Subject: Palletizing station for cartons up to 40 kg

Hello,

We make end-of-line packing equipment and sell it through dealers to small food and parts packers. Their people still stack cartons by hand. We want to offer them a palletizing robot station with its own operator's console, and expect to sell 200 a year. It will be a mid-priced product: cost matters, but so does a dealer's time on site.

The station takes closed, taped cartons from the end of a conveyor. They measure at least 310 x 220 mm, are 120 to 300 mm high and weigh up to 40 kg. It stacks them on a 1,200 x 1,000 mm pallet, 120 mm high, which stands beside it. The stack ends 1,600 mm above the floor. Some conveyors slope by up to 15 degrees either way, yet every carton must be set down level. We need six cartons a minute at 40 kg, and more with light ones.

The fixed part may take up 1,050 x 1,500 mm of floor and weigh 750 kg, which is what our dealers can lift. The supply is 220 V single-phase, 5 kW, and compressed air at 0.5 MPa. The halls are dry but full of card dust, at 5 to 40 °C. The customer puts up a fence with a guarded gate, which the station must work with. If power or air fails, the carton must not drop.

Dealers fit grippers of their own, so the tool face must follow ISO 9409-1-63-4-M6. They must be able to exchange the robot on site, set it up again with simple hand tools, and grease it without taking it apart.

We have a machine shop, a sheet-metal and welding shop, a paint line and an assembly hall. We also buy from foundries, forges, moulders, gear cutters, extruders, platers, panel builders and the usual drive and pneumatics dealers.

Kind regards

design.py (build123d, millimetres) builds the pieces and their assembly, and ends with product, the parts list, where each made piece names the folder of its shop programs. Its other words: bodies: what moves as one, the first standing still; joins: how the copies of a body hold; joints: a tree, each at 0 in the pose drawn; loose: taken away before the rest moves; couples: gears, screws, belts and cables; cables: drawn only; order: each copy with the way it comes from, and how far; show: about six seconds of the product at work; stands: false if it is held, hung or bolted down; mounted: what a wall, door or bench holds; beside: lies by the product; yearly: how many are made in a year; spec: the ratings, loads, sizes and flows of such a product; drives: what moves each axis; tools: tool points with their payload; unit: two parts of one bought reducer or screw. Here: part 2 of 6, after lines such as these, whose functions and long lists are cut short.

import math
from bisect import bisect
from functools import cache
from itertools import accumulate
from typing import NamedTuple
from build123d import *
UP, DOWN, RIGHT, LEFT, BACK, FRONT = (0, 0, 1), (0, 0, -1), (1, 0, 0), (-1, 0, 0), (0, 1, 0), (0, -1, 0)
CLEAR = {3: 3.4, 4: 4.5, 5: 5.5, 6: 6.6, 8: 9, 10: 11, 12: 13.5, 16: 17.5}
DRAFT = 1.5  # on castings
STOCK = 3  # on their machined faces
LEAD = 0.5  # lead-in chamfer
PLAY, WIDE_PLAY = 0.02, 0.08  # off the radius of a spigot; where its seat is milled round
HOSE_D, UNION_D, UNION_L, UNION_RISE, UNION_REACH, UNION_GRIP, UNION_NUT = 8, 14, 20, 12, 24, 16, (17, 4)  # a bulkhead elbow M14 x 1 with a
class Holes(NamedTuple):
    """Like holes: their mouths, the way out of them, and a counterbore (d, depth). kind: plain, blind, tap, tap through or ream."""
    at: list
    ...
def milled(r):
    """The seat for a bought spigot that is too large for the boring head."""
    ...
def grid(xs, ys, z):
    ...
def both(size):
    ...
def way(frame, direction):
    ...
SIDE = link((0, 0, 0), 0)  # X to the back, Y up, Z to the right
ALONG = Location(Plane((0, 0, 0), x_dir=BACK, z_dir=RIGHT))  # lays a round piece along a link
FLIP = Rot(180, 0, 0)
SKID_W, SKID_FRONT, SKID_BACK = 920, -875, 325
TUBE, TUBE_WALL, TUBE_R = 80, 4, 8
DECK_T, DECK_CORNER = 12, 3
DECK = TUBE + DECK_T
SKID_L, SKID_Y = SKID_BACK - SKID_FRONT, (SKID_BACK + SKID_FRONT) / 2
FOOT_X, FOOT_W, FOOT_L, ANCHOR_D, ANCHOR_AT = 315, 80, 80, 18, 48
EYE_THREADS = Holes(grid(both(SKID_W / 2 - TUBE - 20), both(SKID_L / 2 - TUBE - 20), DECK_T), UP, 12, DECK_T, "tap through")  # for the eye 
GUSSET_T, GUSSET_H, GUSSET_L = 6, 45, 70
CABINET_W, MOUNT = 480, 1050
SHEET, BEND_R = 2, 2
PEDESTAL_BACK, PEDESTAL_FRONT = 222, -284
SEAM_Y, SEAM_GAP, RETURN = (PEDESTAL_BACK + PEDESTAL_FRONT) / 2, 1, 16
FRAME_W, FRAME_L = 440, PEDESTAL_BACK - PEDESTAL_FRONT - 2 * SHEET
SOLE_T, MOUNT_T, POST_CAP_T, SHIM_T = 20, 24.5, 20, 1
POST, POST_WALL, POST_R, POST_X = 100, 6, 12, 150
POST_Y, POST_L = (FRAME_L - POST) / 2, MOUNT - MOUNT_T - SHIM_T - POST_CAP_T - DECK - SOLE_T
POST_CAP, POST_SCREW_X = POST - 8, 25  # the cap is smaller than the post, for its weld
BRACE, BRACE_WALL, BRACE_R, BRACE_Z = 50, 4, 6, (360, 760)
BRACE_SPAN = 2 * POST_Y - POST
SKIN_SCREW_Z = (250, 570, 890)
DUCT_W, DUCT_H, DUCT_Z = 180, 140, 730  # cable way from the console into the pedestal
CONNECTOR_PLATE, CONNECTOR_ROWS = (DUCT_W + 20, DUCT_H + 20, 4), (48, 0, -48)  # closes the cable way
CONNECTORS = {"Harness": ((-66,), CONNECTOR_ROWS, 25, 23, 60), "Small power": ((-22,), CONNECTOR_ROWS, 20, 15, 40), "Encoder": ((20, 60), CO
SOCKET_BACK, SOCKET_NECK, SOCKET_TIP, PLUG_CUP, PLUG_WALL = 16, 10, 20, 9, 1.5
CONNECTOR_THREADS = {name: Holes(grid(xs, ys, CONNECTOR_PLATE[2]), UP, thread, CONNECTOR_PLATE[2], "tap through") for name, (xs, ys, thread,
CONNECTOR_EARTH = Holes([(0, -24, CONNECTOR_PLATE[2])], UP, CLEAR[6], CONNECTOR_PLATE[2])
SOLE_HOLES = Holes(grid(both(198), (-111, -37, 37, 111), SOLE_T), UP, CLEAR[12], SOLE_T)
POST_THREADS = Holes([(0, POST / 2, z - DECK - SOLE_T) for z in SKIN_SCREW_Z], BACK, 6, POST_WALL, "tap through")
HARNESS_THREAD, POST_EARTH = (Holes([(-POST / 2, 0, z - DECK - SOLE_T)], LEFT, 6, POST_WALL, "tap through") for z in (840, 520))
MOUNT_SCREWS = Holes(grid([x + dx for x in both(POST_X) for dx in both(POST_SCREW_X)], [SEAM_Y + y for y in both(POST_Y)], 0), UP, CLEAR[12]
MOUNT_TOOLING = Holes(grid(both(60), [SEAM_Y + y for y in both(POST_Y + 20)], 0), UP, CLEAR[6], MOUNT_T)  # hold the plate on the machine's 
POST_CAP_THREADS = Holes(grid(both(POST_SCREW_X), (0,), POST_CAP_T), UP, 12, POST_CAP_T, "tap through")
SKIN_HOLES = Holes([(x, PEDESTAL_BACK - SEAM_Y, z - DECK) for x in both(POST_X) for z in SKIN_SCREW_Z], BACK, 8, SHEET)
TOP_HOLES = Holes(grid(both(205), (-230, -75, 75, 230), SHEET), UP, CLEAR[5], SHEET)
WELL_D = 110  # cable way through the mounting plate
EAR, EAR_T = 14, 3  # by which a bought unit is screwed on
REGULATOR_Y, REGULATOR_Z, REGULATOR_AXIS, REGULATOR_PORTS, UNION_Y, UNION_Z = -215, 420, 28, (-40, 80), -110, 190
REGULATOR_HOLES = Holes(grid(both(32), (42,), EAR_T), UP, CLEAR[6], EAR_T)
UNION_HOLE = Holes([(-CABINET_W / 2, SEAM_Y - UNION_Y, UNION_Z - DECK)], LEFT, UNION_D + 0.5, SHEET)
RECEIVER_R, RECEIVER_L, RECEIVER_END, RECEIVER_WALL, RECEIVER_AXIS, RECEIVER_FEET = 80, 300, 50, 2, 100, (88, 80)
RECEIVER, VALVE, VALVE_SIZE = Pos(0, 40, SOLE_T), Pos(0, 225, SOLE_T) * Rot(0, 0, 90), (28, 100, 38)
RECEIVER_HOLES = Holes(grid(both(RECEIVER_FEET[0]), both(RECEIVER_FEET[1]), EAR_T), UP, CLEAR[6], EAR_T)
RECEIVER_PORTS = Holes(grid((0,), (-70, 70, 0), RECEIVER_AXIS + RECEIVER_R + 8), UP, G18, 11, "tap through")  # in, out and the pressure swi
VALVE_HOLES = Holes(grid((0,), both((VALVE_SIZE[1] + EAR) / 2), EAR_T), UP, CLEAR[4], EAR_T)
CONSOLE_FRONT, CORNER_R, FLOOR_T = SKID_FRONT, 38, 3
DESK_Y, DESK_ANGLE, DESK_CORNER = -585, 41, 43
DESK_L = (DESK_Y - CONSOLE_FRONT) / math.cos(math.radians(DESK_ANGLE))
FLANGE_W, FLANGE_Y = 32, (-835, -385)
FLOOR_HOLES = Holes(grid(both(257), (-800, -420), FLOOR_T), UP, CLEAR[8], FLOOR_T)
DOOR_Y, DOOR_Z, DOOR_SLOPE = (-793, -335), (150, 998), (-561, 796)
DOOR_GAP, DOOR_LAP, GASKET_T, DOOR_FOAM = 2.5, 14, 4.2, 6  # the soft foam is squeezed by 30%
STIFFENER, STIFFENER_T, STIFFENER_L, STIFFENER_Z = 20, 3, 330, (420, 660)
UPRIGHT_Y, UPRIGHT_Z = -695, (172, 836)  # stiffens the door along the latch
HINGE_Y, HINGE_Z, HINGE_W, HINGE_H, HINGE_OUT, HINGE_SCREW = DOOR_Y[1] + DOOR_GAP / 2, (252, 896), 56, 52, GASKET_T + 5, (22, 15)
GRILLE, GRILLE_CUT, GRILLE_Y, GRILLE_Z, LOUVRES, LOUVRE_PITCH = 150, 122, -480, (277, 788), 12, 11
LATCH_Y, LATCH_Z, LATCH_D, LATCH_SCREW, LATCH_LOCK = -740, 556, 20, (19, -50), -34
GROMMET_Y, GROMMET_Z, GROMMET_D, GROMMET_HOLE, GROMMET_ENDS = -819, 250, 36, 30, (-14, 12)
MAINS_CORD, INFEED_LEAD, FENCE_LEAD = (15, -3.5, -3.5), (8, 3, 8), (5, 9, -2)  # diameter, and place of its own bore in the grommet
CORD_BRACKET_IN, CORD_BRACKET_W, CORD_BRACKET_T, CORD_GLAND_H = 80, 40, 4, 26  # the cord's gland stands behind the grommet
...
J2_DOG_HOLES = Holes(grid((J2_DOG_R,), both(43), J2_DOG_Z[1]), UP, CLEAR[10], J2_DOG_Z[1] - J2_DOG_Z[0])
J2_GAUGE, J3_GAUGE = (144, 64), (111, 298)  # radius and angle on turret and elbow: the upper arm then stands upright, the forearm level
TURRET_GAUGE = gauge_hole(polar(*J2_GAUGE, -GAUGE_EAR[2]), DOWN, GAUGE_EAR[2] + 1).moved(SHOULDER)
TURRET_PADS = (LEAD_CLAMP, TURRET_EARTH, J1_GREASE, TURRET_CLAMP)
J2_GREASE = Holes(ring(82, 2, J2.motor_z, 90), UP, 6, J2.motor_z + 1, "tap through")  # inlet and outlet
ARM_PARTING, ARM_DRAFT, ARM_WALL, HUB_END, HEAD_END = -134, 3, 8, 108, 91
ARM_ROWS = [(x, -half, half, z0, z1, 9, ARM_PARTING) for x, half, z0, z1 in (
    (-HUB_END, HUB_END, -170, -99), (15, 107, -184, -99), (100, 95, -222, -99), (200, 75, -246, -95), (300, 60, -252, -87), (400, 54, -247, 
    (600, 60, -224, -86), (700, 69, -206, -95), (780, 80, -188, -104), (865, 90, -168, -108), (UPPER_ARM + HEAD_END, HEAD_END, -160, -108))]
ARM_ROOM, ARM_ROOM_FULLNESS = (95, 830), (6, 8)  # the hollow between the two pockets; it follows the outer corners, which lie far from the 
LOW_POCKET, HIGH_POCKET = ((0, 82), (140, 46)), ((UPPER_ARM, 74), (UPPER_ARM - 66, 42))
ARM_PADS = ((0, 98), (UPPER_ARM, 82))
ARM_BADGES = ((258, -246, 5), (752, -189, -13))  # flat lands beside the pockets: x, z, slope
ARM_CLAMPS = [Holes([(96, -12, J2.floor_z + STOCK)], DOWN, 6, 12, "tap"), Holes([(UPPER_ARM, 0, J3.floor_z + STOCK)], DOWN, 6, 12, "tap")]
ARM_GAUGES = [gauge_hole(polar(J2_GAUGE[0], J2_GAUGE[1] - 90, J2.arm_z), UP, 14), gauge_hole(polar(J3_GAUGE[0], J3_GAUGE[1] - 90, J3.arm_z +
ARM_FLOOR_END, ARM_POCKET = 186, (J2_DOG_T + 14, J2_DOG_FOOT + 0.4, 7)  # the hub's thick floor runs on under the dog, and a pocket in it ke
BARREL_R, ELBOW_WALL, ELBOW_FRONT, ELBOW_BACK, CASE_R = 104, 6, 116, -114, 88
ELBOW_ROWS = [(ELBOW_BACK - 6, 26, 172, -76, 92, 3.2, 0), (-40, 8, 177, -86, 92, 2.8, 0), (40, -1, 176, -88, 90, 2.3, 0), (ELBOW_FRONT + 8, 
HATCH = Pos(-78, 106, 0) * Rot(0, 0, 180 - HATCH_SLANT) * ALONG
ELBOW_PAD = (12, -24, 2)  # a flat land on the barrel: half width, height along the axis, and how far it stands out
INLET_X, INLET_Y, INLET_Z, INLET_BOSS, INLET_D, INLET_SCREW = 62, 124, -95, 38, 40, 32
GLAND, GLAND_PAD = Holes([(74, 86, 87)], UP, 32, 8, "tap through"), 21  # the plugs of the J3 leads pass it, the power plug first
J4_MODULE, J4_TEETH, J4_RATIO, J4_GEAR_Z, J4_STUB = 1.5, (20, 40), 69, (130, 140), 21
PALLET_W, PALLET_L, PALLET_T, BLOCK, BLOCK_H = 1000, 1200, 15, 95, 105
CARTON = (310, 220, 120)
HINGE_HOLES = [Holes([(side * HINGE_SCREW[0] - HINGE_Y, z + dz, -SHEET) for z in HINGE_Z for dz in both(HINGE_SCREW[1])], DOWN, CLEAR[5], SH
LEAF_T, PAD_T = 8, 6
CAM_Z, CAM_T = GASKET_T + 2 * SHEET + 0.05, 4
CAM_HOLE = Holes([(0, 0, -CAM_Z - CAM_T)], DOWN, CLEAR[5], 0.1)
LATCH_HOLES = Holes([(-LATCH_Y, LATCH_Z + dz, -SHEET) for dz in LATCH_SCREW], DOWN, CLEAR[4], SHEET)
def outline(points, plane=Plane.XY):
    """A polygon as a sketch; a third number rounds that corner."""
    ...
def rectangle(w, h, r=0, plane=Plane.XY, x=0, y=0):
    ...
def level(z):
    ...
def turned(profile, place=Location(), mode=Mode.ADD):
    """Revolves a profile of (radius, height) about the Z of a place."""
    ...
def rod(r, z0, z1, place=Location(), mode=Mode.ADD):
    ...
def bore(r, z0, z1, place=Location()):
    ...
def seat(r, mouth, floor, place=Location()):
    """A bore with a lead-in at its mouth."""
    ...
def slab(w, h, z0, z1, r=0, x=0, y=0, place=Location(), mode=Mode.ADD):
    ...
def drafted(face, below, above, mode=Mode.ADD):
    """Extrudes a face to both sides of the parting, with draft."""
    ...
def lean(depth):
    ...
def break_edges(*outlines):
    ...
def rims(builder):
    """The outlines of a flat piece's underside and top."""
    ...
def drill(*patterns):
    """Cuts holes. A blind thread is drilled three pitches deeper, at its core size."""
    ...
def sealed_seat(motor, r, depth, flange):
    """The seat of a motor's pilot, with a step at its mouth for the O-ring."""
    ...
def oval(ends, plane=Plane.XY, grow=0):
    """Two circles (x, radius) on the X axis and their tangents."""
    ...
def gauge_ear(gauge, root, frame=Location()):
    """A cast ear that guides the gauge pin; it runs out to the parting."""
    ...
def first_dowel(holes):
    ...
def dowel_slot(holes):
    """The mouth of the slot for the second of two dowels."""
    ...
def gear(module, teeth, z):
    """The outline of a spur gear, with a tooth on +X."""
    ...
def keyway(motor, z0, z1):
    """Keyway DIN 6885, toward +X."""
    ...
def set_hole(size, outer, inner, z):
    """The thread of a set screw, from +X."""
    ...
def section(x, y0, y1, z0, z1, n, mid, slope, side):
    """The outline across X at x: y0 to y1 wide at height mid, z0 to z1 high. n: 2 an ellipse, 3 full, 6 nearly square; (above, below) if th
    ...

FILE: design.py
def rounded(s, depth, how):
    """Rows that close the end s over depth: a "dome", a barrel about "y" or "z" (which narrows at its tip, for draft), or "flat" with an edge of that radius."""
    x, y0, y1, z0, z1, n, mid = s
    y, out = (y0 + y1) / 2, []
    for f in (0.12, 0.2, 0.3, 0.4, 0.5, 0.6, 0.7, 0.8, 0.87, 0.93, 0.97, 0.99, 1):
        fy, fz = {"dome": (f, f), "y": (1, f), "z": (f, 1 - (1 - f) ** 4 * 1.3), "flat": (1, 1)}[how]
        edge = abs(depth) * (1 - f) * (how == "flat")
        out.append((x + depth * (1 - math.sqrt(1 - f * f)), y + (y0 - y) * fy + edge, y + (y1 - y) * fy - edge, mid + (z0 - mid) * fz + edge, mid + (z1 - mid) * fz - edge, n, mid))
    return out


def even(rows):
    """Rows at even steps, on curves that pass through the given ones and never overshoot them: a loft through uneven sections bulges."""
    flat = [(*r[:5], *(r[5] if isinstance(r[5], tuple) else (r[5], r[5])), r[6]) for r in rows]
    steps = [math.hypot(b[0] - a[0], max(abs(v - u) for u, v in zip(a[1:5], b[1:5]))) for a, b in zip(flat, flat[1:])]
    rates = [[(v - u) / h for u, v in zip(a, b)] for a, b, h in zip(flat, flat[1:], steps)]
    slopes = [rates[0], *([2 * p * q / (p + q) if p * q > 0 else 0 for p, q in zip(a, b)] for a, b in zip(rates, rates[1:])), rates[-1]]
    out, count = [], min(max(round(sum(steps) / 15), 20), 40)
    for i in range(count):
        s, k = i * sum(steps) / (count - 1), 0
        while k < len(steps) - 1 and s > steps[k]:
            s, k = s - steps[k], k + 1
        t, h = s / steps[k], steps[k]
        r = [(1 + 2 * t) * (1 - t) ** 2 * a + t * (1 - t) ** 2 * h * p + t * t * (3 - 2 * t) * b + t * t * (t - 1) * h * q for a, b, p, q in zip(flat[k], flat[k + 1], slopes[k], slopes[k + 1])]
        out.append((*r[:5], (r[5], r[6]), r[7]))
    return out


def laid(rows, wall, start, end, past):
    rows = [(*r[:5], r[5] if len(r) > 5 else 2.5, r[6] if len(r) > 6 else (r[3] + r[4]) / 2) for r in rows]
    if wall:
        slope = lambda k, i: (rows[min(k + 1, len(rows) - 1)][i] - rows[max(k - 1, 0)][i]) / (rows[min(k + 1, len(rows) - 1)][0] - rows[max(k - 1, 0)][0])
        rows = [(r[0], *(r[i] + wall * math.hypot(1, slope(k, i)) * (1 if i % 2 else -1) for i in range(1, 5)), *r[5:]) for k, r in enumerate(rows)]
    for way, how in ((1, start), (-1, end)):
        first, rest = (rows[0], rows[1:]) if way > 0 else (rows[-1], rows[-2::-1])
        first = (first[0] + way * (wall if how else -past * bool(wall)), *first[1:])
        rows = ((rounded(first, way * max(how[0] - wall, 1), how[1]) if how else [first]) + rest)[::way]
    return even(rows)


def body(rows, wall=0.0, start=None, end=None, side=0, past=1.0, draft=1.5, at=Plane.XY):
    """A smooth solid along X through rows (x, y0, y1, z0, z1, n, mid); n and mid may be left off; mid = z0 (a flat bottom) is for solid bodies with square or dome ends only.
    start, end: (depth, "dome", "y", "z" or "flat") closes that end inside the first or last x, round or with an edge radius, and the next row lies further in than depth; None cuts it square and leaves it open.
    With wall: the room inside, which runs past an open end. side: 1 or -1 gives only what lies above or below mid; a room then reaches 1 past it, so that a half shell is the one less the other. at: where X, Y and Z lie."""
    rows = [(*r[:6], r[6] - side * bool(wall)) for r in laid(rows, wall, start, end, past)]
    near = [(rows[max(k - 1, 0)], rows[min(k + 1, len(rows) - 1)]) for k in range(len(rows))]
    steep = [min(math.hypot(1, max(abs(b[1] - a[1]), abs(b[2] - a[2])) / (b[0] - a[0])), 4) for a, b in near]
    return Solid.make_loft([at * section(*r, math.tan(math.radians(draft)) * s, side) for r, s in zip(rows, steep)])


# ---------------------------------------------------------------- skid and pedestal
def square_tube(size, wall, r, length, start=0, end=0):
    """A square tube along X; each end is mitred by so many degrees."""
    with BuildPart() as tube:
        extrude(rectangle(size, size, r, Plane.YZ), length / 2 + size, both=True)
        extrude(rectangle(size - 2 * wall, size - 2 * wall, r - wall, Plane.YZ), length / 2 + size, both=True, mode=Mode.SUBTRACT)
        a, b = (size * math.tan(math.radians(angle)) for angle in (start, end))
        extrude(outline([(-length / 2 - a, -size), (length / 2 - b, -size), (length / 2 + b, size), (-length / 2 + a, size)]), size, both=True, mode=Mode.INTERSECT)
    return tube.part


def make_side_rail():
    return square_tube(TUBE, TUBE_WALL, TUBE_R, SKID_L - TUBE, -45, 45)


def make_end_rail():
    return square_tube(TUBE, TUBE_WALL, TUBE_R, SKID_W - TUBE, -45, 45)


def make_cross_rail():
    return square_tube(TUBE, TUBE_WALL, TUBE_R, SKID_W - 2 * TUBE)


DECK_THREADS = [EYE_THREADS, SOLE_HOLES.moved(Pos(0, SEAM_Y - SKID_Y, DECK_T)).tapped(12, DECK_T, "tap through"), FLOOR_HOLES.moved(Pos(0, -SKID_Y, DECK_T)).tapped(8, DECK_T, "tap through")]


def make_deck():
    with BuildPart() as deck:
        slab(SKID_W, SKID_L, 0, DECK_T, DECK_CORNER)
        break_edges(*rims(deck))
        drill(*DECK_THREADS)
    return deck.part


def make_foot():
    with BuildPart() as foot:
        extrude(outline([(-FOOT_W / 2, 0), (FOOT_W / 2, 0), (FOOT_W / 2, FOOT_L, 8), (-FOOT_W / 2, FOOT_L, 8)]), DECK_T)
        bore(ANCHOR_D / 2, 0, DECK_T, Pos(0, ANCHOR_AT, 0))
    return foot.part


def make_gusset():
    with BuildPart() as gusset:
        extrude(outline([(0, 0), (GUSSET_L, 0), (GUSSET_L, 6), (8, GUSSET_H), (0, GUSSET_H)]), GUSSET_T)
    return gusset.part


SOLE_THREADS = [RECEIVER_HOLES.tapped(6, 12).moved(RECEIVER), VALVE_HOLES.tapped(4, 10).moved(VALVE)]


def make_sole_plate():
    with BuildPart() as plate:
        slab(FRAME_W, FRAME_L, 0, SOLE_T, 5)
        drill(SOLE_HOLES, *SOLE_THREADS)
    return plate.part


def make_post():
    with BuildPart() as post:
        slab(POST, POST, 0, POST_L, POST_R)
        slab(POST - 2 * POST_WALL, POST - 2 * POST_WALL, 0, POST_L, POST_R - POST_WALL, mode=Mode.SUBTRACT)
        drill(POST_THREADS, HARNESS_THREAD, POST_EARTH)
    return post.part


def make_post_cap():
    with BuildPart() as cap:
        slab(POST_CAP, POST_CAP, 0, POST_CAP_T, POST_R - 4)
        drill(POST_CAP_THREADS)
    return cap.part


def make_post_shim():
    """Made up in tenths on each post, until the mounting plate lies on all four without strain."""
    with BuildPart() as shim:
        slab(POST_CAP, POST_CAP, 0, SHIM_T, POST_R - 4)
        drill(Holes(grid(both(POST_SCREW_X), (0,), SHIM_T), UP, CLEAR[12], SHIM_T))
    return shim.part


def make_brace():
    return square_tube(BRACE, BRACE_WALL, BRACE_R, BRACE_SPAN * math.sqrt(2), 45, 45)


MOUNT_HOLES = [PLATE_HOLES.tapped(16, MOUNT_T, "tap through"), PLATE_DOWELS.tapped(12, MOUNT_T, "ream"), TOP_HOLES.moved(Pos(0, SEAM_Y, 0)).tapped(5, 10), STOP_HOLES.tapped(12, MOUNT_T, "tap through")]


def make_mounting_plate():
    """Ground on top, and screwed on the welded frame over shims, so that no weld pulls it."""
    with BuildPart() as plate:
        slab(FRAME_W, FRAME_L, -MOUNT_T, 0, 5, y=SEAM_Y)
        bore(WELL_D / 2, -MOUNT_T, 0)
        slab(STOP_W + 2 * STOP_PLAY, STOP_T + 2 * STOP_PLAY, -MOUNT_T, 0, y=STOP_Y - STOP_T / 2, mode=Mode.SUBTRACT)
        drill(MOUNT_SCREWS, MOUNT_TOOLING, *MOUNT_HOLES)
    return plate.part


def skin(duct):
    """Half of the pedestal's jacket: a U with a return flange at each side of the seam."""
    half, depth, outer = CABINET_W / 2, PEDESTAL_BACK - SEAM_Y, BEND_R + SHEET
    right = [(half - SHEET, depth - SHEET, BEND_R), (half - SHEET, SEAM_GAP + SHEET, BEND_R), (half - RETURN, SEAM_GAP + SHEET), (half - RETURN, SEAM_GAP), (half, SEAM_GAP, outer), (half, depth, outer)]
    with BuildPart() as jacket:
        extrude(outline(right + [(-p[0], *p[1:]) for p in right[::-1]]), MOUNT - DECK)
        drill(SKIN_HOLES)
        if duct:
            extrude(rectangle(DUCT_W, DUCT_H, 20, Plane.XZ.offset(-depth), y=DUCT_Z - DECK), SHEET, mode=Mode.SUBTRACT)
            drill(UNION_HOLE)
    return jacket.part


def make_rear_skin():
    return skin(False)


def make_front_skin():
    return skin(True)


def make_pedestal_top():
    with BuildPart() as top:
        slab(CABINET_W, PEDESTAL_BACK - PEDESTAL_FRONT, 0, SHEET, BEND_R + SHEET)
        break_edges(rims(top)[1])
        slab(PLATE + 4, PLATE + 4, 0, SHEET, PLATE_CORNER + 2, y=-SEAM_Y, mode=Mode.SUBTRACT)
        slab(STOP_W + 4, 2 * STOP_T + 4, 0, SHEET, 2, y=-SEAM_Y - PLATE / 2, mode=Mode.SUBTRACT)
        drill(TOP_HOLES)
    return top.part


# ---------------------------------------------------------------- console
def under_desk(y):
    """The height of the desk's underside."""
    slope = math.radians(DESK_ANGLE)
    return min(MOUNT, MOUNT + SHEET - SHEET / math.cos(slope) - (DESK_Y - y) * math.tan(slope))


KNEE_Y = DESK_Y + SHEET * math.tan(math.radians(DESK_ANGLE / 2))


def door_shape(grow=0, plane=Plane.XY):
    """The door's five sides, as seen from outside."""
    (front, back), (low, high), (knee, eaves) = DOOR_Y, DOOR_Z, DOOR_SLOPE
    shift = grow * math.tan(math.radians(DESK_ANGLE / 2)), grow * math.tan(math.radians(45 - DESK_ANGLE / 2))
    return outline([(-back - grow, low - grow, 4), (-front + grow, low - grow, 4), (-front + grow, eaves + shift[1], 4), (-knee + shift[0], high + grow, 4), (-back - grow, high + grow, 4)], plane)


def console_plan(inset, z):
    half, r = CABINET_W / 2 - inset, CORNER_R - inset
    return outline([(-half, PEDESTAL_FRONT), (-half, CONSOLE_FRONT + inset, r), (half, CONSOLE_FRONT + inset, r), (half, PEDESTAL_FRONT)], level(z))


def button_hole(plane):
    """A 22 mm hole with the notch that keeps the device from turning."""
    with BuildSketch(plane) as hole:
        Circle(BUTTON_HOLE / 2)
        Rectangle(NOTCH_W, NOTCH_TOP, align=(Align.CENTER, Align.MIN))
    return hole.sketch.face()


BUTTONS = [DESK * Pos(x, -BUTTON_AT, 0) for x in BUTTON_X]
LAMPS = [Pos(x, LAMP_Y, MOUNT + SHEET) for x in both(LAMP_X)]
ISOLATOR = Location(Plane((0, CONSOLE_FRONT, ISOLATOR_Z), x_dir=RIGHT, z_dir=FRONT))
RELEASE, SELECTOR, MODE, PENDANT_SOCKET = SERVICE = [FAR_WALL * Pos(y, SERVICE_Z, 0) for y in SERVICE_Y]


def make_console_shell():
    half, corner_y = CABINET_W / 2, CONSOLE_FRONT + CORNER_R
    with BuildPart() as shell:
        extrude(console_plan(0, DECK + FLOOR_T), MOUNT - DECK - FLOOR_T)
        extrude(console_plan(SHEET, DECK), MOUNT, mode=Mode.SUBTRACT)
        # the top edge follows the desk, and stays square to the sheet round the corners
        extrude(outline([(KNEE_Y, MOUNT), (corner_y, under_desk(corner_y)), (corner_y, MOUNT + 1), (KNEE_Y, MOUNT + 1)], Plane.YZ), half + 1, both=True, mode=Mode.SUBTRACT)
        slab(2 * (half - CORNER_R), 20, under_desk(CONSOLE_FRONT), MOUNT + 1, y=CONSOLE_FRONT, mode=Mode.SUBTRACT)
        for side in (-1, 1):
            ribs = []
            for angle in range(0, 91, 10):
                out = (side * math.cos(math.radians(angle)), -math.sin(math.radians(angle)), 0)
                low = under_desk(corner_y + CORNER_R * out[1])
                ribs.append(outline([(CORNER_R - 8, low), (CORNER_R + 4, low), (CORNER_R + 4, MOUNT + 1), (CORNER_R - 8, MOUNT + 1)], Plane((side * (half - CORNER_R), corner_y, 0), x_dir=out, z_dir=Vector(out).cross(Vector(UP)))))
            loft(ribs, mode=Mode.SUBTRACT)
        extrude(door_shape(DOOR_GAP, Plane(WALL)), -SHEET, mode=Mode.SUBTRACT)
        walls = shell.faces().filter_by(Plane.YZ).sort_by(Axis.X)
        break_edges(*walls[0].inner_wires(), *[wall.edges().sort_by(Axis.Y)[-1] for wall in (walls[0], walls[-1])])
        drill(HINGE_HOLES[0].moved(WALL), Holes([(-half, GROMMET_Y, GROMMET_Z)], LEFT, GROMMET_HOLE, SHEET))
        for place in (ISOLATOR, *SERVICE):
            extrude(button_hole(Plane(place)), -SHEET, mode=Mode.SUBTRACT)
    return shell.part


def make_desk():
    slope = math.radians(DESK_ANGLE)
    end = Vector(DESK_Y - DESK_L * math.cos(slope), MOUNT + SHEET - DESK_L * math.sin(slope))
    with BuildPart() as desk:
        extrude(outline([(PEDESTAL_FRONT, MOUNT + SHEET), (DESK_Y, MOUNT + SHEET, BEND_R + SHEET), (end.X, end.Y), (end.X + SHEET * math.sin(slope), end.Y - SHEET * math.cos(slope)), (KNEE_Y, MOUNT, BEND_R), (PEDESTAL_FRONT, MOUNT)], Plane.YZ), CABINET_W / 2, both=True)
        fillet(desk.edges().filter_by(lambda e: abs(e.length - SHEET) < 0.01 and e.center().Y < end.X + SHEET), DESK_CORNER)
        upper = desk.faces().filter_by(lambda f: f.normal_at().Z > math.cos(slope) - 0.01).edges()
        break_edges(*upper.filter_by(lambda e: upper.count(e) == 1))
        slab(SCREEN_W - 2 * SCREEN_LAP, SCREEN_H - 2 * SCREEN_LAP, -SHEET, 0, 2, y=-SCREEN_AT, place=DESK, mode=Mode.SUBTRACT)
        for place in BUTTONS + LAMPS:
            extrude(button_hole(Plane(place)), -SHEET, mode=Mode.SUBTRACT)
    return desk.part


def make_console_floor():
    half = CABINET_W / 2
    right = [(half, CONSOLE_FRONT, CORNER_R), (half, FLANGE_Y[0]), (half + FLANGE_W, FLANGE_Y[0], 10), (half + FLANGE_W, FLANGE_Y[1], 10), (half, FLANGE_Y[1]), (half, PEDESTAL_FRONT)]
    with BuildPart() as floor:
        extrude(outline(right + [(-p[0], *p[1:]) for p in right[::-1]]), FLOOR_T)
        break_edges(rims(floor)[1])
        drill(FLOOR_HOLES)
    return floor.part


BACK_HOLES = Holes(grid(both(POST_X), SKIN_SCREW_Z, SHEET), UP, 8, SHEET)
BACK_WALL = Location(Plane((0, PEDESTAL_FRONT, 0), x_dir=RIGHT, z_dir=FRONT))


def make_connector_plate():
    with BuildPart() as plate:
        slab(*CONNECTOR_PLATE[:2], 0, CONNECTOR_PLATE[2], 6)
        drill(CONNECTOR_EARTH, *CONNECTOR_THREADS.values())
    return plate.part


def make_cord_bracket():
    """Stands on the console's front wall, and carries the gland of the mains cord."""
    wall, half = GROMMET_Y - MAINS_CORD[1] - CONSOLE_FRONT - SHEET, CORD_BRACKET_W / 2
    with BuildPart() as bracket:
        extrude(outline([(wall, -half), (wall, half), (-half, half, 12), (-half, -half, 12)]), CORD_BRACKET_T)
        drill(CORD_THREAD)
    return bracket.part


def make_console_back():
    with BuildPart() as back:
        slab(CABINET_W - 2 * SHEET, MOUNT - DECK - FLOOR_T, 0, SHEET, y=(MOUNT + DECK + FLOOR_T) / 2)
        slab(DUCT_W, DUCT_H, 0, SHEET, 20, y=DUCT_Z, mode=Mode.SUBTRACT)
        drill(BACK_HOLES)
    return back.part


def make_door_frame():
    with BuildPart() as frame:
        extrude(door_shape(DOOR_GAP + 8), SHEET)
        extrude(door_shape(-DOOR_LAP), SHEET, mode=Mode.SUBTRACT)
    return frame.part


def make_door_gasket():
    with BuildPart() as gasket:
        extrude(door_shape(-1), DOOR_FOAM)
        extrude(door_shape(-DOOR_LAP + 1), DOOR_FOAM, mode=Mode.SUBTRACT)
    return gasket.part


def make_door():
    with BuildPart() as door:
        extrude(door_shape(), -SHEET)
        break_edges(*rims(door))
        for z in GRILLE_Z:
            slab(GRILLE_CUT, GRILLE_CUT, -SHEET, 0, 2, -GRILLE_Y, z, mode=Mode.SUBTRACT)
        bore(LATCH_D / 2, -SHEET, 0, Pos(-LATCH_Y, LATCH_Z, 0))
        drill(HINGE_HOLES[1], LATCH_HOLES)
    return door.part


def door_angle(length):
    with BuildPart() as angle:
        extrude(outline([(0, 0), (STIFFENER, 0), (STIFFENER, STIFFENER_T), (STIFFENER_T, STIFFENER_T), (STIFFENER_T, STIFFENER), (0, STIFFENER)], Plane.YZ), length / 2, both=True)
    return angle.part


def make_door_stiffener():
    return door_angle(STIFFENER_L)


def make_door_upright():
    return door_angle(UPRIGHT_Z[1] - UPRIGHT_Z[0])


PAD_THREADS = Holes(grid((0,), both(HINGE_SCREW[1]), PAD_T), UP, 5, PAD_T, "tap through")


def make_hinge_pad():
    with BuildPart() as pad:
        slab(20, HINGE_H, 0, PAD_T, 2)
        drill(PAD_THREADS)
    return pad.part


def make_backplate():
    with BuildPart() as plate:
        slab(PANEL_W, PANEL_H, -PANEL_T, 0, 5)
        drill(PANEL_HOLES, EARTH_HOLES, *PANEL_THREADS)
    return plate.part


def make_brake_board():
    with BuildPart() as board:
        slab(BOARD_W, BOARD_H, 0, BOARD_T)
        drill(BOARD_HOLES)
    return board.part


# ---------------------------------------------------------------- bought parts of the console
LEAF_THREADS = Holes(grid((HINGE_SCREW[0],), both(HINGE_SCREW[1]), GASKET_T), DOWN, 5, 6.5, "tap through")


def make_hinge_leaf(side):
    """side -1 lies on the wall and carries the pin; side 1 lies on the door."""
    low, pin = GASKET_T * (side > 0), Pos(0, 0, HINGE_OUT) * Rot(90, 0, 0)
    with BuildPart() as leaf:
        slab(HINGE_W / 2 - 5.5, HINGE_H, low, low + LEAF_T, 3, x=side * (HINGE_W / 4 + 2.75))
        for y0, y1 in ((-12.8, 12.8),) if side > 0 else ((-HINGE_H / 2, -13), (13, HINGE_H / 2)):
            rod(5, y0, y1, pin)
            slab(9, y1 - y0, GASKET_T + 1, low + LEAF_T, x=side * 4.5, y=(y0 + y1) / 2)
        if side > 0:
            bore(2.55, -13, 13, pin)
        else:
            rod(2.5, -13, 13, pin)
        drill(LEAF_THREADS if side > 0 else Holes(grid((-HINGE_SCREW[0],), both(HINGE_SCREW[1]), LEAF_T), UP, CLEAR[5], LEAF_T))
    return leaf.part


LATCH_THREADS, CAM_THREAD = Holes(grid((0,), LATCH_SCREW, 0), DOWN, 4, 7, "tap through"), CAM_HOLE.tapped(5, 10)


def make_latch_plate():
    with BuildPart() as plate:
        slab(26, 88, 0, 9, 10, y=-17)
        rod(11, 9, 18)
        rod(7, 9, 11, Pos(0, LATCH_LOCK, 0))
        slab(1.6, 8, 5, 11, y=LATCH_LOCK, mode=Mode.SUBTRACT)
        rod(LATCH_D / 2 - 0.1, -5.4, 0)
        bore(6.05, -6, 18)
        drill(LATCH_THREADS)
    return plate.part


def make_latch_handle():
    with BuildPart() as handle:
        turned([(0, 38), (10, 38, 2), (10, 18.1), (6, 18.1), (6, -CAM_Z), (0, -CAM_Z)])
        extrude(outline([(0, -9), (0, 9), (-88, 7, 6), (-88, -7, 6)], level(27)), 10)
        slab(8, 8, 0.1 - CAM_Z - CAM_T, -CAM_Z)
        drill(CAM_THREAD)
    return handle.part


def make_latch_cam():
    """The tongue that turns behind the door frame; its ramps draw the door in."""
    with BuildPart() as cam:
        slab(58, 20, -CAM_Z - CAM_T, -CAM_Z, 4, x=20)
        slab(8.05, 8.05, -CAM_Z - CAM_T, -CAM_Z, mode=Mode.SUBTRACT)
        for side in (-1, 1):
            extrude(outline([(side * 3, -CAM_Z), (side * 10, -CAM_Z), (side * 10, -CAM_Z - 2)], Plane.YZ.offset(32)), 18, both=True, mode=Mode.SUBTRACT)
    return cam.part


def make_grille(fan):
    with BuildPart() as grille:
        slab(GRILLE, GRILLE, 0, 7, 4)
        slab(GRILLE_CUT - 0.4, GRILLE_CUT - 0.4, -52 if fan else -18, 0, 3)
        for y in (LOUVRE_PITCH * k - 60 for k in range(LOUVRES)):
            extrude(outline([(y, 7), (y + 7, 7), (y + 11, 1), (y + 4, 1)], Plane.YZ), GRILLE / 2, both=True, mode=Mode.SUBTRACT)
        bore(56, -52, 2)
        if fan:
            rod(22, -50, -22)
            for angle in (45, 135):
                slab(116, 6, -52, -48, place=Rot(0, 0, angle))
        for side in (-1, 1):  # barbs behind the door
            extrude(outline([(side * 60, -SHEET), (side * 61.6, -SHEET), (side * 60, -9)], Plane.YZ), 15, both=True)
    return grille.part


def make_grommet():
    hole, (inner, outer) = GROMMET_HOLE / 2, GROMMET_ENDS
    with BuildPart() as grommet:
        turned([(0, inner), (hole - 0.2, inner), (hole - 0.2, -8), (hole + 0.5, -6), (hole + 0.5, -SHEET), (hole, -SHEET), (hole, 0), (GROMMET_D / 2, 0), (GROMMET_D / 2, outer, 3), (0, outer)])
        for d, x, y in (MAINS_CORD, INFEED_LEAD, FENCE_LEAD):
            bore(d / 2, inner, outer, Pos(x, y, 0))
    return grommet.part


def make_socket(name):
    _, _, thread, nose, _ = CONNECTORS[name]
    with BuildPart() as socket:
        add(make_fitting(thread, SOCKET_NECK, round(thread) + 4, SOCKET_BACK))
        rod(nose / 2, -SOCKET_TIP, -SOCKET_NECK)
    return socket.part


def make_plug(nose, length):
    """The origin is the floor of its cup."""
    r = nose / 2 + PLUG_WALL
    with BuildPart() as plug:
        turned([(0, -length), (r, -length, 2), (r, PLUG_CUP, LEAD), (nose / 2, PLUG_CUP), (nose / 2, 0), (0, 0)])
    return plug.part


SCREEN_HALF = SCREEN_W / 2 - SCREEN_LAP - 0.5
CLAMP_SCREWS = Holes(grid(both(SCREEN_HALF - 10), both(80), -SCREEN_DEPTH - SHEET), DOWN, CLEAR[4], SHEET)
SCREEN_THREADS = CLAMP_SCREWS.tapped(4, 8)


def make_screen():
    with BuildPart() as screen:
        slab(SCREEN_W, SCREEN_H, 0, 5, 5)
        slab(2 * SCREEN_HALF, SCREEN_H - 2 * SCREEN_LAP - 1, -SCREEN_DEPTH, 0, 3)
        drill(SCREEN_THREADS)
        slab(308, 232, 3, 5, mode=Mode.SUBTRACT)
    return screen.part


def make_display():
    with BuildPart() as glass:
        slab(308, 232, 3, 4.8)
    return glass.part


def make_screen_clamp():
    with BuildPart() as clamp:
        back, foot = -SCREEN_DEPTH, -SHEET
        extrude(outline([(-18, back), (0, back), (0, foot), (10, foot), (10, foot - SHEET), (SHEET, foot - SHEET), (SHEET, back - SHEET), (-18, back - SHEET)], Plane.XZ), 10, both=True)
        bore(CLEAR[4] / 2, back - SHEET, back, Pos(-10, 0, 0))
    return clamp.part


def operator(head):
    """A panel device for a 22 mm hole (IEC 60947-5-1): its head on a threaded neck."""
    with BuildPart() as device:
        turned([(0, -20), (11, -20), (11, 0), *head, (0, head[-1][1])])
        slab(NOTCH_W - 0.2, NOTCH_TOP - 0.2, -SHEET, 0, y=NOTCH_TOP / 2 - 0.1)
    return device.part

def make_turn_switch(thickness, width, height):
    """A panel device that is turned by a key or a bar."""
    with BuildPart() as switch:
        add(operator([(15, 0), (15, 6), (12, 8), (12, 14)]))
        slab(thickness, width, 14, 14 + height, thickness / 3)
    return switch.part


def make_pendant():
    """Display, stop button, jog keys, and the enabling switch on its side; magnets in its back hold it on the console."""
    w, h, depth = PENDANT_SIZE
    with BuildPart() as pendant:
        slab(w, h, 0, depth, 12)
        slab(w - 24, 40, depth - 1, depth, 2, y=8, mode=Mode.SUBTRACT)
        turned([(0, 0), (9, 0), (9, 8), (15, 8), (15, 18, 3), (0, 18)], Pos(0, h / 2 - 26, depth))
        for p in grid((-22, 0, 22), (-32, -56), depth):
            rod(7, 0, 2, Pos(p))
        slab(10, 44, 16, 34, 3, x=-w / 2)
        for y in MAGNET_Y:
            bore(MAGNET_D / 2 + 0.1, 0, MAGNET_T, Pos(0, y, 0))
    return pendant.part


def make_magnet():
    with BuildPart() as magnet:
        rod(MAGNET_D / 2, 0, MAGNET_T)
    return magnet.part


def make_contact_block(w, h, depth):
    with BuildPart() as block:
        slab(w, h, -depth, -SHEET, 4)
        bore(11, -21, 0)
    return block.part


def make_dome():
    with BuildPart() as dome:
        with Locations((0, 0, 21)):
            Sphere(24, arc_size1=0, align=(Align.CENTER, Align.CENTER, Align.MIN))
    return dome.part


def make_isolator_plate():
    with BuildPart() as plate:
        slab(72, 72, 0, 12, 7)
        rod(11, -20, 0)
        slab(NOTCH_W - 0.2, NOTCH_TOP - 0.2, -SHEET, 0, y=NOTCH_TOP / 2 - 0.1)
    return plate.part


def make_isolator_knob():
    with BuildPart() as knob:
        turned([(0, 12), (31, 12), (30, 26, 2), (0, 26)])
        slab(60, 13, 26, 42, 5)
    return knob.part


def make_unit(size, screw=4):
    """A case with an ear at each end, and a terminal strip on its face."""
    w, h, depth = size
    with BuildPart() as unit:
        slab(w, h, 0, depth, 2)
        slab(min(w, 30), h + 2 * EAR, 0, EAR_T)
        slab(w / 3, h * 0.7, depth, depth + 6)
        drill(Holes(grid((0,), both((h + EAR) / 2), EAR_T), UP, CLEAR[screw], EAR_T))
    return unit.part


def make_filter_regulator():
    """On its bracket: bowl with drain below, knob above, gauge in front, and the dump valve beside it."""
    upright, along = Pos(0, 0, REGULATOR_AXIS) * Rot(-90, 0, 0), Pos(0, 0, REGULATOR_AXIS) * ALONG
    with BuildPart() as unit:
        slab(84, 50, 0, EAR_T, 4, y=28)
        slab(48, 44, EAR_T, 53, 4)
        turned([(0, -112), (4, -112), (4, -100), (19, -100, 5), (19, 0), (15, 0), (15, 62, 2), (0, 62)], upright)
        rod(18, 53, 66)
        slab(44, 32, 8, 48, 4, x=42)
        rod(13, 48, 62, Pos(44, 0, 0))
        rod(7, *REGULATOR_PORTS, along)
        bore(HOSE_D / 2, *REGULATOR_PORTS, along)
        drill(REGULATOR_HOLES)
    return unit.part


def make_receiver():
    def shell(inset, mode):
        r, half, end = RECEIVER_R - inset, RECEIVER_L / 2 - inset, RECEIVER_END - inset
        revolve(outline([(0, -half), (r, -half, end), (r, half, end), (0, half)], level(RECEIVER_AXIS)), Axis((0, 0, RECEIVER_AXIS), BACK), mode=mode)

    with BuildPart() as receiver:
        shell(0, Mode.ADD)
        for y in both(RECEIVER_FEET[1]):
            slab(2 * RECEIVER_FEET[0] + 18, 30, 0, EAR_T, 4, y=y)
            slab(1.5 * RECEIVER_R, EAR_T, EAR_T, RECEIVER_AXIS, y=y)
        for p in RECEIVER_PORTS.at:
            rod(12, -12, 0, Pos(p))
        rod(6, 6, RECEIVER_AXIS)  # drain
        shell(RECEIVER_WALL, Mode.SUBTRACT)
        drill(RECEIVER_HOLES, RECEIVER_PORTS)
    return receiver.part


def make_rail():
    with BuildPart() as rail:
        half = [(12.5, 1), (12.5, RAIL_H), (RAIL_W / 2, RAIL_H), (RAIL_W / 2, RAIL_H - 1), (13.5, RAIL_H - 1), (13.5, 0)]
        extrude(outline(half + [(-y, z) for y, z in half[::-1]], Plane.YZ), RAIL_L / 2, both=True)
        drill(RAIL_HOLES)
    return rail.part


def make_module(name):
    """A device that clips on the top-hat rail."""
    _, w, depth = MODULES[name]
    half = [(RAIL_W / 2, RAIL_H), (RAIL_W / 2, RAIL_H - 1), (RAIL_W / 2 - 0.6, RAIL_H - 1), (RAIL_W / 2 + 1, 3), (MODULE_H / 2, 3), (MODULE_H / 2, depth - 15), (MODULE_H / 4, depth - 15), (MODULE_H / 4, depth)]
    with BuildPart() as module:
        extrude(outline(half + [(-y, z) for y, z in half[::-1]], Plane.YZ), w / 2, both=True)
    return module.part


LUG_HOLE, BARREL, BARREL_L = Holes([(0, 0, LUG_T)], UP, CLEAR[6], LUG_T), Pos(8.5, 0, 2.2) * Rot(0, 45, 0), 12


def make_earth_lug():
    with BuildPart() as lug:
        extrude(oval(((0, 6), (9, 3))), LUG_T)
        rod(2.8, 0, BARREL_L, BARREL)
        drill(LUG_HOLE)
    return lug.part


STANDOFF_THREAD, SPACER_THREAD = Holes([(0, 0, 0)], UP, 6, 14, "tap through"), Holes([(0, 0, SPACER_L)], UP, 3, 7, "tap through")


def make_standoff(r=7):
    with BuildPart() as standoff:
        rod(r, -STANDOFF_L, 0)
        drill(STANDOFF_THREAD)
    return standoff.part


def make_spacer():
    with BuildPart() as spacer:
        with BuildSketch():
            RegularPolygon(2.75, 6, major_radius=False)
        extrude(amount=SPACER_L)
        rod(1.5, -6, 0)
        drill(SPACER_THREAD)
    return spacer.part


# ---------------------------------------------------------------- pallet and cartons
def make_pallet():
    with BuildPart() as pallet:
        slab(PALLET_W, PALLET_L, BLOCK_H, BLOCK_H + PALLET_T, 12)
        with BuildSketch():
            with GridLocations((PALLET_W - BLOCK) / 2 - 4, (PALLET_L - BLOCK) / 2 - 4, 3, 3):
                Rectangle(BLOCK, BLOCK)
        extrude(amount=BLOCK_H)
    return pallet.part


def make_carton():
    with BuildPart() as carton:
        slab(*CARTON[:2], 0, CARTON[2], 3)
        slab(CARTON[0], 2, CARTON[2] - 0.2, CARTON[2], mode=Mode.SUBTRACT)  # where the flaps meet under their tape
    return carton.part


# ---------------------------------------------------------------- base and waist
PLATE_THREADS = [DRUM_HOLES.tapped(8, PLATE_T, "tap through"), DRUM_DOWEL]


def make_base_plate():
    with BuildPart() as plate:
        slab(PLATE, PLATE, 0, PLATE_T, PLATE_CORNER)
        break_edges(rims(plate)[1])
        seat(PLATE_BORE, PLATE_T, 0)
        drill(PLATE_HOLES, first_dowel(PLATE_DOWELS), *PLATE_THREADS)
        extrude(dowel_slot(PLATE_DOWELS), PLATE_T, dir=DOWN, mode=Mode.SUBTRACT)
    return plate.part


def make_waist_stop():
    flange, foot, post, under = STOP_FLANGE / 2, STOP_W / 2, STOP_POST / 2, -MOUNT_T - STOP_FLANGE_T
    right = [(flange, under, 3), (flange, -MOUNT_T), (foot, -MOUNT_T), (foot, STOP_FOOT, 4), (post, STOP_FOOT, 5), (post, STOP_TOP, 3)]
    with BuildPart() as stop:
        extrude(outline(right + [(-p[0], *p[1:]) for p in right[::-1]], Plane.XZ.offset(-STOP_Y)), STOP_T)
        drill(STOP_HOLES)
    return stop.part


DOG_FACES = {side: Rot(0, 0, side * (STOP_ANGLE - 180)) * Pos(-side * (STOP_POST / 2 + BUFFER[2]), 0, 0) for side in (1, -1)}  # each pad lies flat on the post when they meet


def dog_blade(z=0):
    """The outline of the dog's blade, a wedge."""
    origin, along = DOG_FACES[1].position, way(DOG_FACES[1], BACK)
    right = [(origin.X + (y - origin.Y) * along.X / along.Y, y, 1) for y in DOG_Y]
    return outline(right + [(-x, y, r) for x, y, r in right[::-1]], level(z))


def make_waist_dog():
    with BuildPart() as dog:
        slab(DOG_W, DOG_Y[1] - DOG_Y[0], *DOG_Z[1:], 1, y=sum(DOG_Y) / 2)
        extrude(dog_blade(DOG_Z[0]), DOG_Z[1] - DOG_Z[0])
        drill(DOG_HOLES)
    return dog.part


def make_buffer():
    with BuildPart() as pad:
        slab(*BUFFER[:2], 0, BUFFER[2], 2)
    return pad.part


SLEEVE_THREADS = SLEEVE_HOLES.tapped(5, 10)


def make_base_drum():
    with BuildPart() as drum:
        turned(DRUM_PROFILE)
        drill(DRUM_HOLES, DRUM_PINS, HUB_HOLES, SLEEVE_THREADS, SUMP_GREASE)
    return drum.part


def make_cable_sleeve():
    with BuildPart() as sleeve:
        turned(SLEEVE_PROFILE)
        drill(SLEEVE_HOLES, SLEEVE_WINDOW)
    return sleeve.part


J1_GEAR_PROFILE = [(WAIST_SHAFT[0], J1_GEAR_SEAT, LEAD), (WAIST_SHAFT[1], J1_GEAR_SEAT), (WAIST_SHAFT[1], J1_GEAR_Z[0], LEAD), (J1_MODULE * (J1_TEETH[1] / 2 + 1), J1_GEAR_Z[0]), (J1_MODULE * (J1_TEETH[1] / 2 + 1), J1_GEAR_Z[1]), (WAIST_SHAFT[0], J1_GEAR_Z[1], LEAD)]


def make_waist_gear():
    with BuildPart() as wheel:
        extrude(gear(J1_MODULE, J1_TEETH[1], J1_GEAR_Z[0]), J1_GEAR_Z[1] - J1_GEAR_Z[0])
        seat(WAIST_SHAFT[1], J1_GEAR_Z[0], J1_GEAR_SEAT)
        bore(WAIST_SHAFT[0], *J1_GEAR_Z)
        drill(J1_GEAR_HOLES)
    return wheel.part


class Pinion(NamedTuple):
    """A pinion on a motor's shaft; heights count from the motor's flange."""
    motor: Motor
    module: float
    teeth: int
    hub_r: float
    start: float
    teeth_from: float
    end: float
    set_screw: Holes


J1_PINION = Pinion(J1_MOTOR, J1_MODULE, J1_TEETH[0], 18, 6, BOSS_TOP + SEAT_T - J1_GEAR_Z[1] - 1, BOSS_TOP + SEAT_T - J1_GEAR_Z[0] + 1, set_hole(5, 18, J1_MOTOR.key_top, 26))
J4_PINION = Pinion(J4_MOTOR, J4_MODULE, J4_TEETH[0], 13, 4, J4_GEAR_Z[0] - ELBOW_FRONT - 1, J4_GEAR_Z[1] - ELBOW_FRONT + 1, set_hole(4, 13, J4_MOTOR.key_top, 8.5))


def pinion(p):
    with BuildPart() as wheel:
        extrude(gear(p.module, p.teeth, p.teeth_from), p.end - p.teeth_from)
        rod(p.hub_r, p.start, p.teeth_from)
        seat(p.motor.shaft / 2, p.start, p.end)
        keyway(p.motor, p.start, p.end)
        drill(p.set_screw)
    return wheel.part


def make_waist_pinion():
    return pinion(J1_PINION)


SEAT_TOP = Pos(0, 0, SEAT_T) * FLIP
SEAT_THREADS = J1_MOTOR.holes().moved(SEAT_TOP).tapped(8, SEAT_T - SEAT_FOOT, "tap through")


def make_motor_seat():
    with BuildPart() as plate:
        slab(SEAT_W, SEAT_W, SEAT_FOOT, SEAT_T, SEAT_CORNER)
        rod(BOSS_R, 0, SEAT_FOOT)
        rod(SEAT_SPIGOT[0] - WIDE_PLAY, -SEAT_SPIGOT[1], 0)
        sealed_seat(J1_MOTOR, J1_MOTOR.pilot / 2, SEAT_RECESS, SEAT_TOP)
        bore(SEAT_BORE, -SEAT_SPIGOT[1], SEAT_T)
        drill(SEAT_HOLES, SEAT_THREADS)
    return plate.part


J2_STOPS = [(SHOULDER * Rot(0, 0, end + side * J2_OVERRUN), side) for end, side in zip(J2_RANGE, (-1, 1))]  # the upper arm's frame when it stands at each


@cache
def turret_pattern():
    """The turret as cast, without its core. The parting is the plane x = 0."""
    parting, under, front = Plane(SIDE), RIM_UNDER - 2, J2.seat_z - STOCK
    with BuildPart() as turret:
        drafted(outline(TOWER, parting), TOWER_HALF, TOWER_HALF)
        with BuildPart() as leg:
            drafted(outline(LEG, parting), LEG_OUT, 0)
            fillet(leg.faces().sort_by(Axis.X)[0].edges(), LEG_EDGE)
        for side in (-1, 1):  # the conduit's window
            window = outline(WINDOW, parting)
            extrude(window if side > 0 else -window, LEG_OUT + 1, taper=-DRAFT, mode=Mode.SUBTRACT)
        with BuildPart():  # rim and dome, whose flat faces fall away from the parting
            turned([(0, under - 6), (RIM_R - 7, under - 6), (RIM_R, RIM_UNDER + 2), (RIM_R, RIM_TOP - 4), (RIM_R - 3, RIM_TOP - 1), (DOME_R[0], RIM_TOP + 2), (DOME_R[1] + 3, DOME_TOP - 8), (DOME_R[1] - 15, DOME_TOP + 4), (0, DOME_TOP + 4)])
            edge, fall = RIM_R + 1, lean(RIM_R + 1)
            extrude(outline([(0, under - fall), (edge, under), (edge, DOME_TOP + 2 - fall), (0, DOME_TOP + 2), (-edge, DOME_TOP + 2 - fall), (-edge, under)], Plane.XZ), edge, both=True, mode=Mode.INTERSECT)
        drafted(rectangle(48, 76, 8, parting, DOG_Y[0] + 4, RIM_UNDER + 35), 16, 16)  # rib from the dog's lug to the tower
        with BuildPart():
            half, reach = DOG_LUG
            drafted(outline([(DOME_R[1] - 8, under - 3), (reach, under - 3, 4), (reach, DOME_TOP - 10, 8), (DOME_R[1] - 8, DOME_TOP)], parting), half, half)
            extrude(outline([(-half, 0), (half, 0), (half, RIM_TOP + 6), (TOWER_HALF - 4, DOME_TOP + 8), (4 - TOWER_HALF, DOME_TOP + 8), (-half, RIM_TOP + 6)], Plane.XZ), 2 * reach, both=True, mode=Mode.INTERSECT)
        for frame, side in J2_STOPS:  # the shoulder's stop lugs, each on a web from the ring
            face, (inner, outer) = J2_DOG_HALF + BUFFER[2] - lean(J2_BUFFER_Z), J2_STOP_R
            back = face + J2_LUG_W + 4
            drafted(outline([(inner - 3, side * face, 3), (outer + 2, side * face, 3), (outer + 2, side * back, 10), (inner - 8, side * back, 3)], Plane(frame)), -J2_LUG_END, 0)
            drafted(outline([(RING_R - 14, side * (face + 3)), (outer + 2, side * face, 3), (outer + 2, side * back, 10), (RING_R - 44, side * (back + 22))], Plane(frame)), -front - 1, TOWER_HALF - 2)
        drafted(rectangle(LIFT_PAD[0], 24, 4, parting, SHOULDER_OUT, SHOULDER_UP + RING_R + LIFT_PAD[1] - 12), 22, 22)
        gauge_ear(J2_GAUGE, RING_R, SHOULDER)
        turned([(0, front), (RING_R - 3 - lean(front), front), (RING_R - lean(front), front + 3), (RING_R, 0), (RING_R - lean(RING_BACK), RING_BACK - 4), (RING_R - 5, RING_BACK), (RING_R - 16, RING_BACK), (RING_R - 22, J2.motor_z + STOCK), (0, J2.motor_z + STOCK)], SHOULDER)
        with BuildPart():  # under the waist motor
            drafted(rectangle(2 * BOSS_R + 8, BOSS_TOP - RIM_UNDER + 11, 4, parting, J1_AT.Y, (BOSS_TOP + RIM_UNDER) / 2), 0, J1_AT.X + BOSS_R + 2)
            extrude(outline([(0, J1_AT.Y - BOSS_R - 3), (J1_AT.X + BOSS_R, J1_AT.Y - BOSS_R, BOSS_R - 2), (J1_AT.X + BOSS_R, J1_AT.Y + BOSS_R, BOSS_R - 2), (0, J1_AT.Y + BOSS_R + 3)]), BOSS_TOP + 20, mode=Mode.INTERSECT)
        drafted(rectangle(34, 24, 5, parting, J1_AT.Y - 28, BOSS_TOP - 30), 12, 0)
        turned([(0, -1), (J2.pilot_r - 10, -1), (J2.pilot_r - STOCK - 1, -7), (J2.pilot_r - STOCK, front), (J2.pilot_r - STOCK, front - 20), (0, front - 20)], SHOULDER, Mode.SUBTRACT)
        turned([(0, 0), (J2_MOTOR.pilot / 2 - STOCK - 1, 0), (J2_MOTOR.pilot / 2 - STOCK, RING_BACK), (0, RING_BACK)], SHOULDER, Mode.SUBTRACT)
        bore(J2_MOTOR.pilot / 2 - STOCK - 1, -2, 0, SHOULDER)
    return turret.part


@cache
def turret_core():
    """The waist's gear chamber, with its print below the rim."""
    with BuildPart() as core:
        turned([(0, RIM_UNDER - 46), (WAIST_R - STOCK - 4, RIM_UNDER - 40), (WAIST_R - STOCK, RIM_UNDER - 36), (WAIST_R - STOCK, WAIST_SEAT - STOCK), (CHAMBER_R, WAIST_SEAT - STOCK), (CHAMBER_R, CHAMBER_TOP, 2), (0, CHAMBER_TOP)])
    return core.part


TURRET_UNDER = [WAIST_HOLES.tapped(8, 20), DOG_HOLES.tapped(12, 24), DRAIN, ZERO_HOLES]
DOG_POCKET = (DOG_W + 2 * WIDE_PLAY, 74, 8)  # keys the dog: width, length, corner
DOG_POCKET_Y = DOG_Y[0] - DOG_POCKET[2] + DOG_POCKET[1] / 2
SEAT_SCREWS = SEAT_HOLES.moved(SEAT).tapped(5, 12)
J2_THREADS = J2.case_holes().tapped(8, 21).moved(SHOULDER)
J2_MOTOR_THREADS = [J2_MOTOR.holes().moved(J2_FLANGE).tapped(8, 16), J2_GREASE.moved(SHOULDER)]
J2_FACE_R, J2_MOTOR_FACE_R, CLAMP_PAD = J2.flange_r + 2, 92, 14


def make_turret():
    with BuildPart() as turret:
        add(turret_pattern())
        add(turret_core(), mode=Mode.SUBTRACT)
        bore(2 * RIM_R, 0, RIM_UNDER)
        seat(milled(WAIST_R), RIM_UNDER, WAIST_SEAT)
        slab(*DOG_POCKET[:2], RIM_UNDER, DOG_Z[2], DOG_POCKET[2], y=DOG_POCKET_Y, mode=Mode.SUBTRACT)
        seat(SEAL_R, CHAMBER_TOP, CHAMBER_TOP + SEAL_W)
        bore(THROAT_R, CHAMBER_TOP, DOME_TOP + 6)
        slab(2 * BOSS_R + 4, 2 * BOSS_R + 30, 0, 10, place=SEAT, mode=Mode.SUBTRACT)
        seat(SEAT_SPIGOT[0], 0, -SEAT_SPIGOT[1] - 1, SEAT)
        bore(PINION_ROOM, WAIST_SEAT + 1 - BOSS_TOP, 0, SEAT)
        for pad in TURRET_PADS:
            bore(CLAMP_PAD, 0, 6, Pos(pad.at[0]))
        bore(J2_FACE_R, J2.seat_z - 30, J2.seat_z, SHOULDER)
        seat(J2.pilot_r, J2.seat_z, J2.pilot_z + 1, SHOULDER)  # this seat and the motor's are ground in line, as they centre the sun gear
        bore(J2_MOTOR_FACE_R, J2.motor_z, J2.motor_z + 10, SHOULDER)
        sealed_seat(J2_MOTOR, J2_MOTOR.pilot / 2, J2.motor_z + 2, J2_FLANGE)
        drill(*TURRET_UNDER, SEAT_SCREWS, *TURRET_PADS, J2_THREADS, *J2_MOTOR_THREADS, LIFT_THREAD, TURRET_GAUGE)
    return turret.part


# ---------------------------------------------------------------- upper arm
@cache
def upper_arm_pattern():
    with BuildPart() as arm:
        add(body(ARM_ROWS, start=(HUB_END, "z"), end=(HEAD_END, "z"), draft=ARM_DRAFT))
        for (x, r), joint in zip(ARM_PADS, (J2, J3)):
            turned([(0, ARM_PARTING + 10), (r + 2, ARM_PARTING + 10), (r, joint.arm_z + STOCK), (0, joint.arm_z + STOCK)], Pos(x, 0, 0))
        for x, z, slope in ARM_BADGES:
            extrude(rectangle(24, 76, 6, Plane(Pos(x, 0, z + 6) * Rot(0, slope, 0) * FLIP)), 14, taper=20)
    return arm.part


@cache
def upper_arm_core():
    """The hollow and its two pockets, which stand out as prints."""
    rows = [r for r in laid(ARM_ROWS[1:-1], 0, None, None, 0) if ARM_ROOM[0] <= r[0] <= ARM_ROOM[1]]
    with BuildPart() as core:
        add(body([(*r[:5], ARM_ROOM_FULLNESS, r[6]) for r in rows], ARM_WALL, draft=ARM_DRAFT))
        for (x, r), joint in zip(ARM_PADS, (J2, J3)):  # the floors stay thick under the screws
            bore(r + 18, joint.floor_z, 0, Pos(x, 0, 0))
        slab(2 * ARM_FLOOR_END, 2 * HUB_END, J2.floor_z, 0, mode=Mode.SUBTRACT)
        for ends, joint, top in ((LOW_POCKET, J2, -275), (HIGH_POCKET, J3, -225)):
            extrude(-oval(ends, level(joint.floor_z), 2), joint.floor_z - top, taper=DRAFT)
    return core.part


ARM_HOLES = [J2.arm_holes(), J3.arm_holes().moved(Pos(UPPER_ARM, 0, 0))]
ARM_DOG_THREADS = J2_DOG_HOLES.tapped(10, J2_DOG_Z[0] - J2.floor_z, "tap through")


def make_upper_arm():
    with BuildPart() as arm:
        add(upper_arm_pattern())
        add(upper_arm_core(), mode=Mode.SUBTRACT)
        for (x, r), joint, clamp in zip(ARM_PADS, (J2, J3), ARM_CLAMPS):
            bore(r + 4, joint.arm_z, joint.arm_z + 10, Pos(x, 0, 0))
            seat(milled(joint.output_r), joint.arm_z, joint.arm_z - SPIGOT_L, Pos(x, 0, 0))
            bore(CLAMP_PAD, -2 * STOCK, 0, Pos(clamp.at[0]))
        slab(*ARM_POCKET[:2], *J2_DOG_Z, ARM_POCKET[2], J2_DOG_R, mode=Mode.SUBTRACT)
        drill(*ARM_HOLES, *ARM_CLAMPS, *ARM_GAUGES, ARM_DOG_THREADS)
    return arm.part


def make_shoulder_dog():
    """Its head overhangs the stem, which so has room to bend."""
    foot, stem, (under, top), (low, high) = J2_DOG_FOOT / 2, J2_DOG_STEM / 2, J2_DOG_Z, (J2_BUFFER_Z + z for z in both(BUFFER[1] / 2))
    right = [(foot, under, 1), (foot, top, 2), (stem, top, 6), (stem, low, 6), (J2_DOG_HALF, low, 3), (J2_DOG_HALF, high, 3)]
    with BuildPart() as dog:
        extrude(outline(right + [(-p[0], *p[1:]) for p in right[::-1]], Plane.YZ.offset(J2_DOG_R - J2_DOG_T / 2)), J2_DOG_T)
        drill(J2_DOG_HOLES)
    return dog.part


# ---------------------------------------------------------------- elbow and forearm
J3_FACE_R, J3_MOTOR_FACE_R, J3_ROOM, J3_ROOM_END = J3.flange_r + 2, 72, J3.pilot_r - STOCK, J3.motor_z - 22


@cache
def elbow_pattern():
    """The elbow housing as cast, without its cores. The parting is the plane z = 0."""
    near, far = J3.seat_z - STOCK, J3.motor_z + STOCK
    with BuildPart() as elbow:
        add(body(ELBOW_ROWS))
        turned([(0, STOCK + 4), (150, STOCK - 1), (150, 120), (0, 120)], HATCH, Mode.SUBTRACT)
        turned([(0, ELBOW_FRONT + STOCK + 3), (100, ELBOW_FRONT + STOCK - 1), (100, 150), (0, 150)], ROLL, Mode.SUBTRACT)
        extrude(outline([(ELBOW_BACK, 0), (ELBOW_BACK + 4, 110), (-150, 110), (-150, -110), (ELBOW_BACK + 4, -110)], Plane.XZ), 250, both=True, mode=Mode.SUBTRACT)
        turned([(0, near), (BARREL_R - 4, near), (BARREL_R - lean(near), near + 3), (BARREL_R, 0), (BARREL_R - lean(far), far - 4), (BARREL_R - 5, far), (0, far)])
        r, z, out = ELBOW_PAD  # it runs out to the parting
        drafted(rectangle(2 * r, 12, 2, y=6 - BARREL_R - out - lean(z)), r - z, 0)
        gauge_ear(J3_GAUGE, BARREL_R)
        turned([(0, INLET_Z - STOCK), (INLET_BOSS, INLET_Z - STOCK), (INLET_BOSS + 3, -20), (0, -20)], Pos(INLET_X, INLET_Y, 0))
        turned([(0, -GLAND.depth), (GLAND_PAD - 0.2, -GLAND.depth), (GLAND_PAD - 0.7, STOCK), (0, STOCK)], Pos(GLAND.at[0]))  # stock on the gland's pad
        turned([(0, near), (J3_FACE_R + 2, near), (J3_FACE_R + 4, -110), (0, -110)], mode=Mode.SUBTRACT)  # room for the reducer
        turned([(0, far), (J3_MOTOR_FACE_R + 2, far), (J3_MOTOR_FACE_R + 4, 110), (0, 110)], mode=Mode.SUBTRACT)  # and for the motor
    return elbow.part
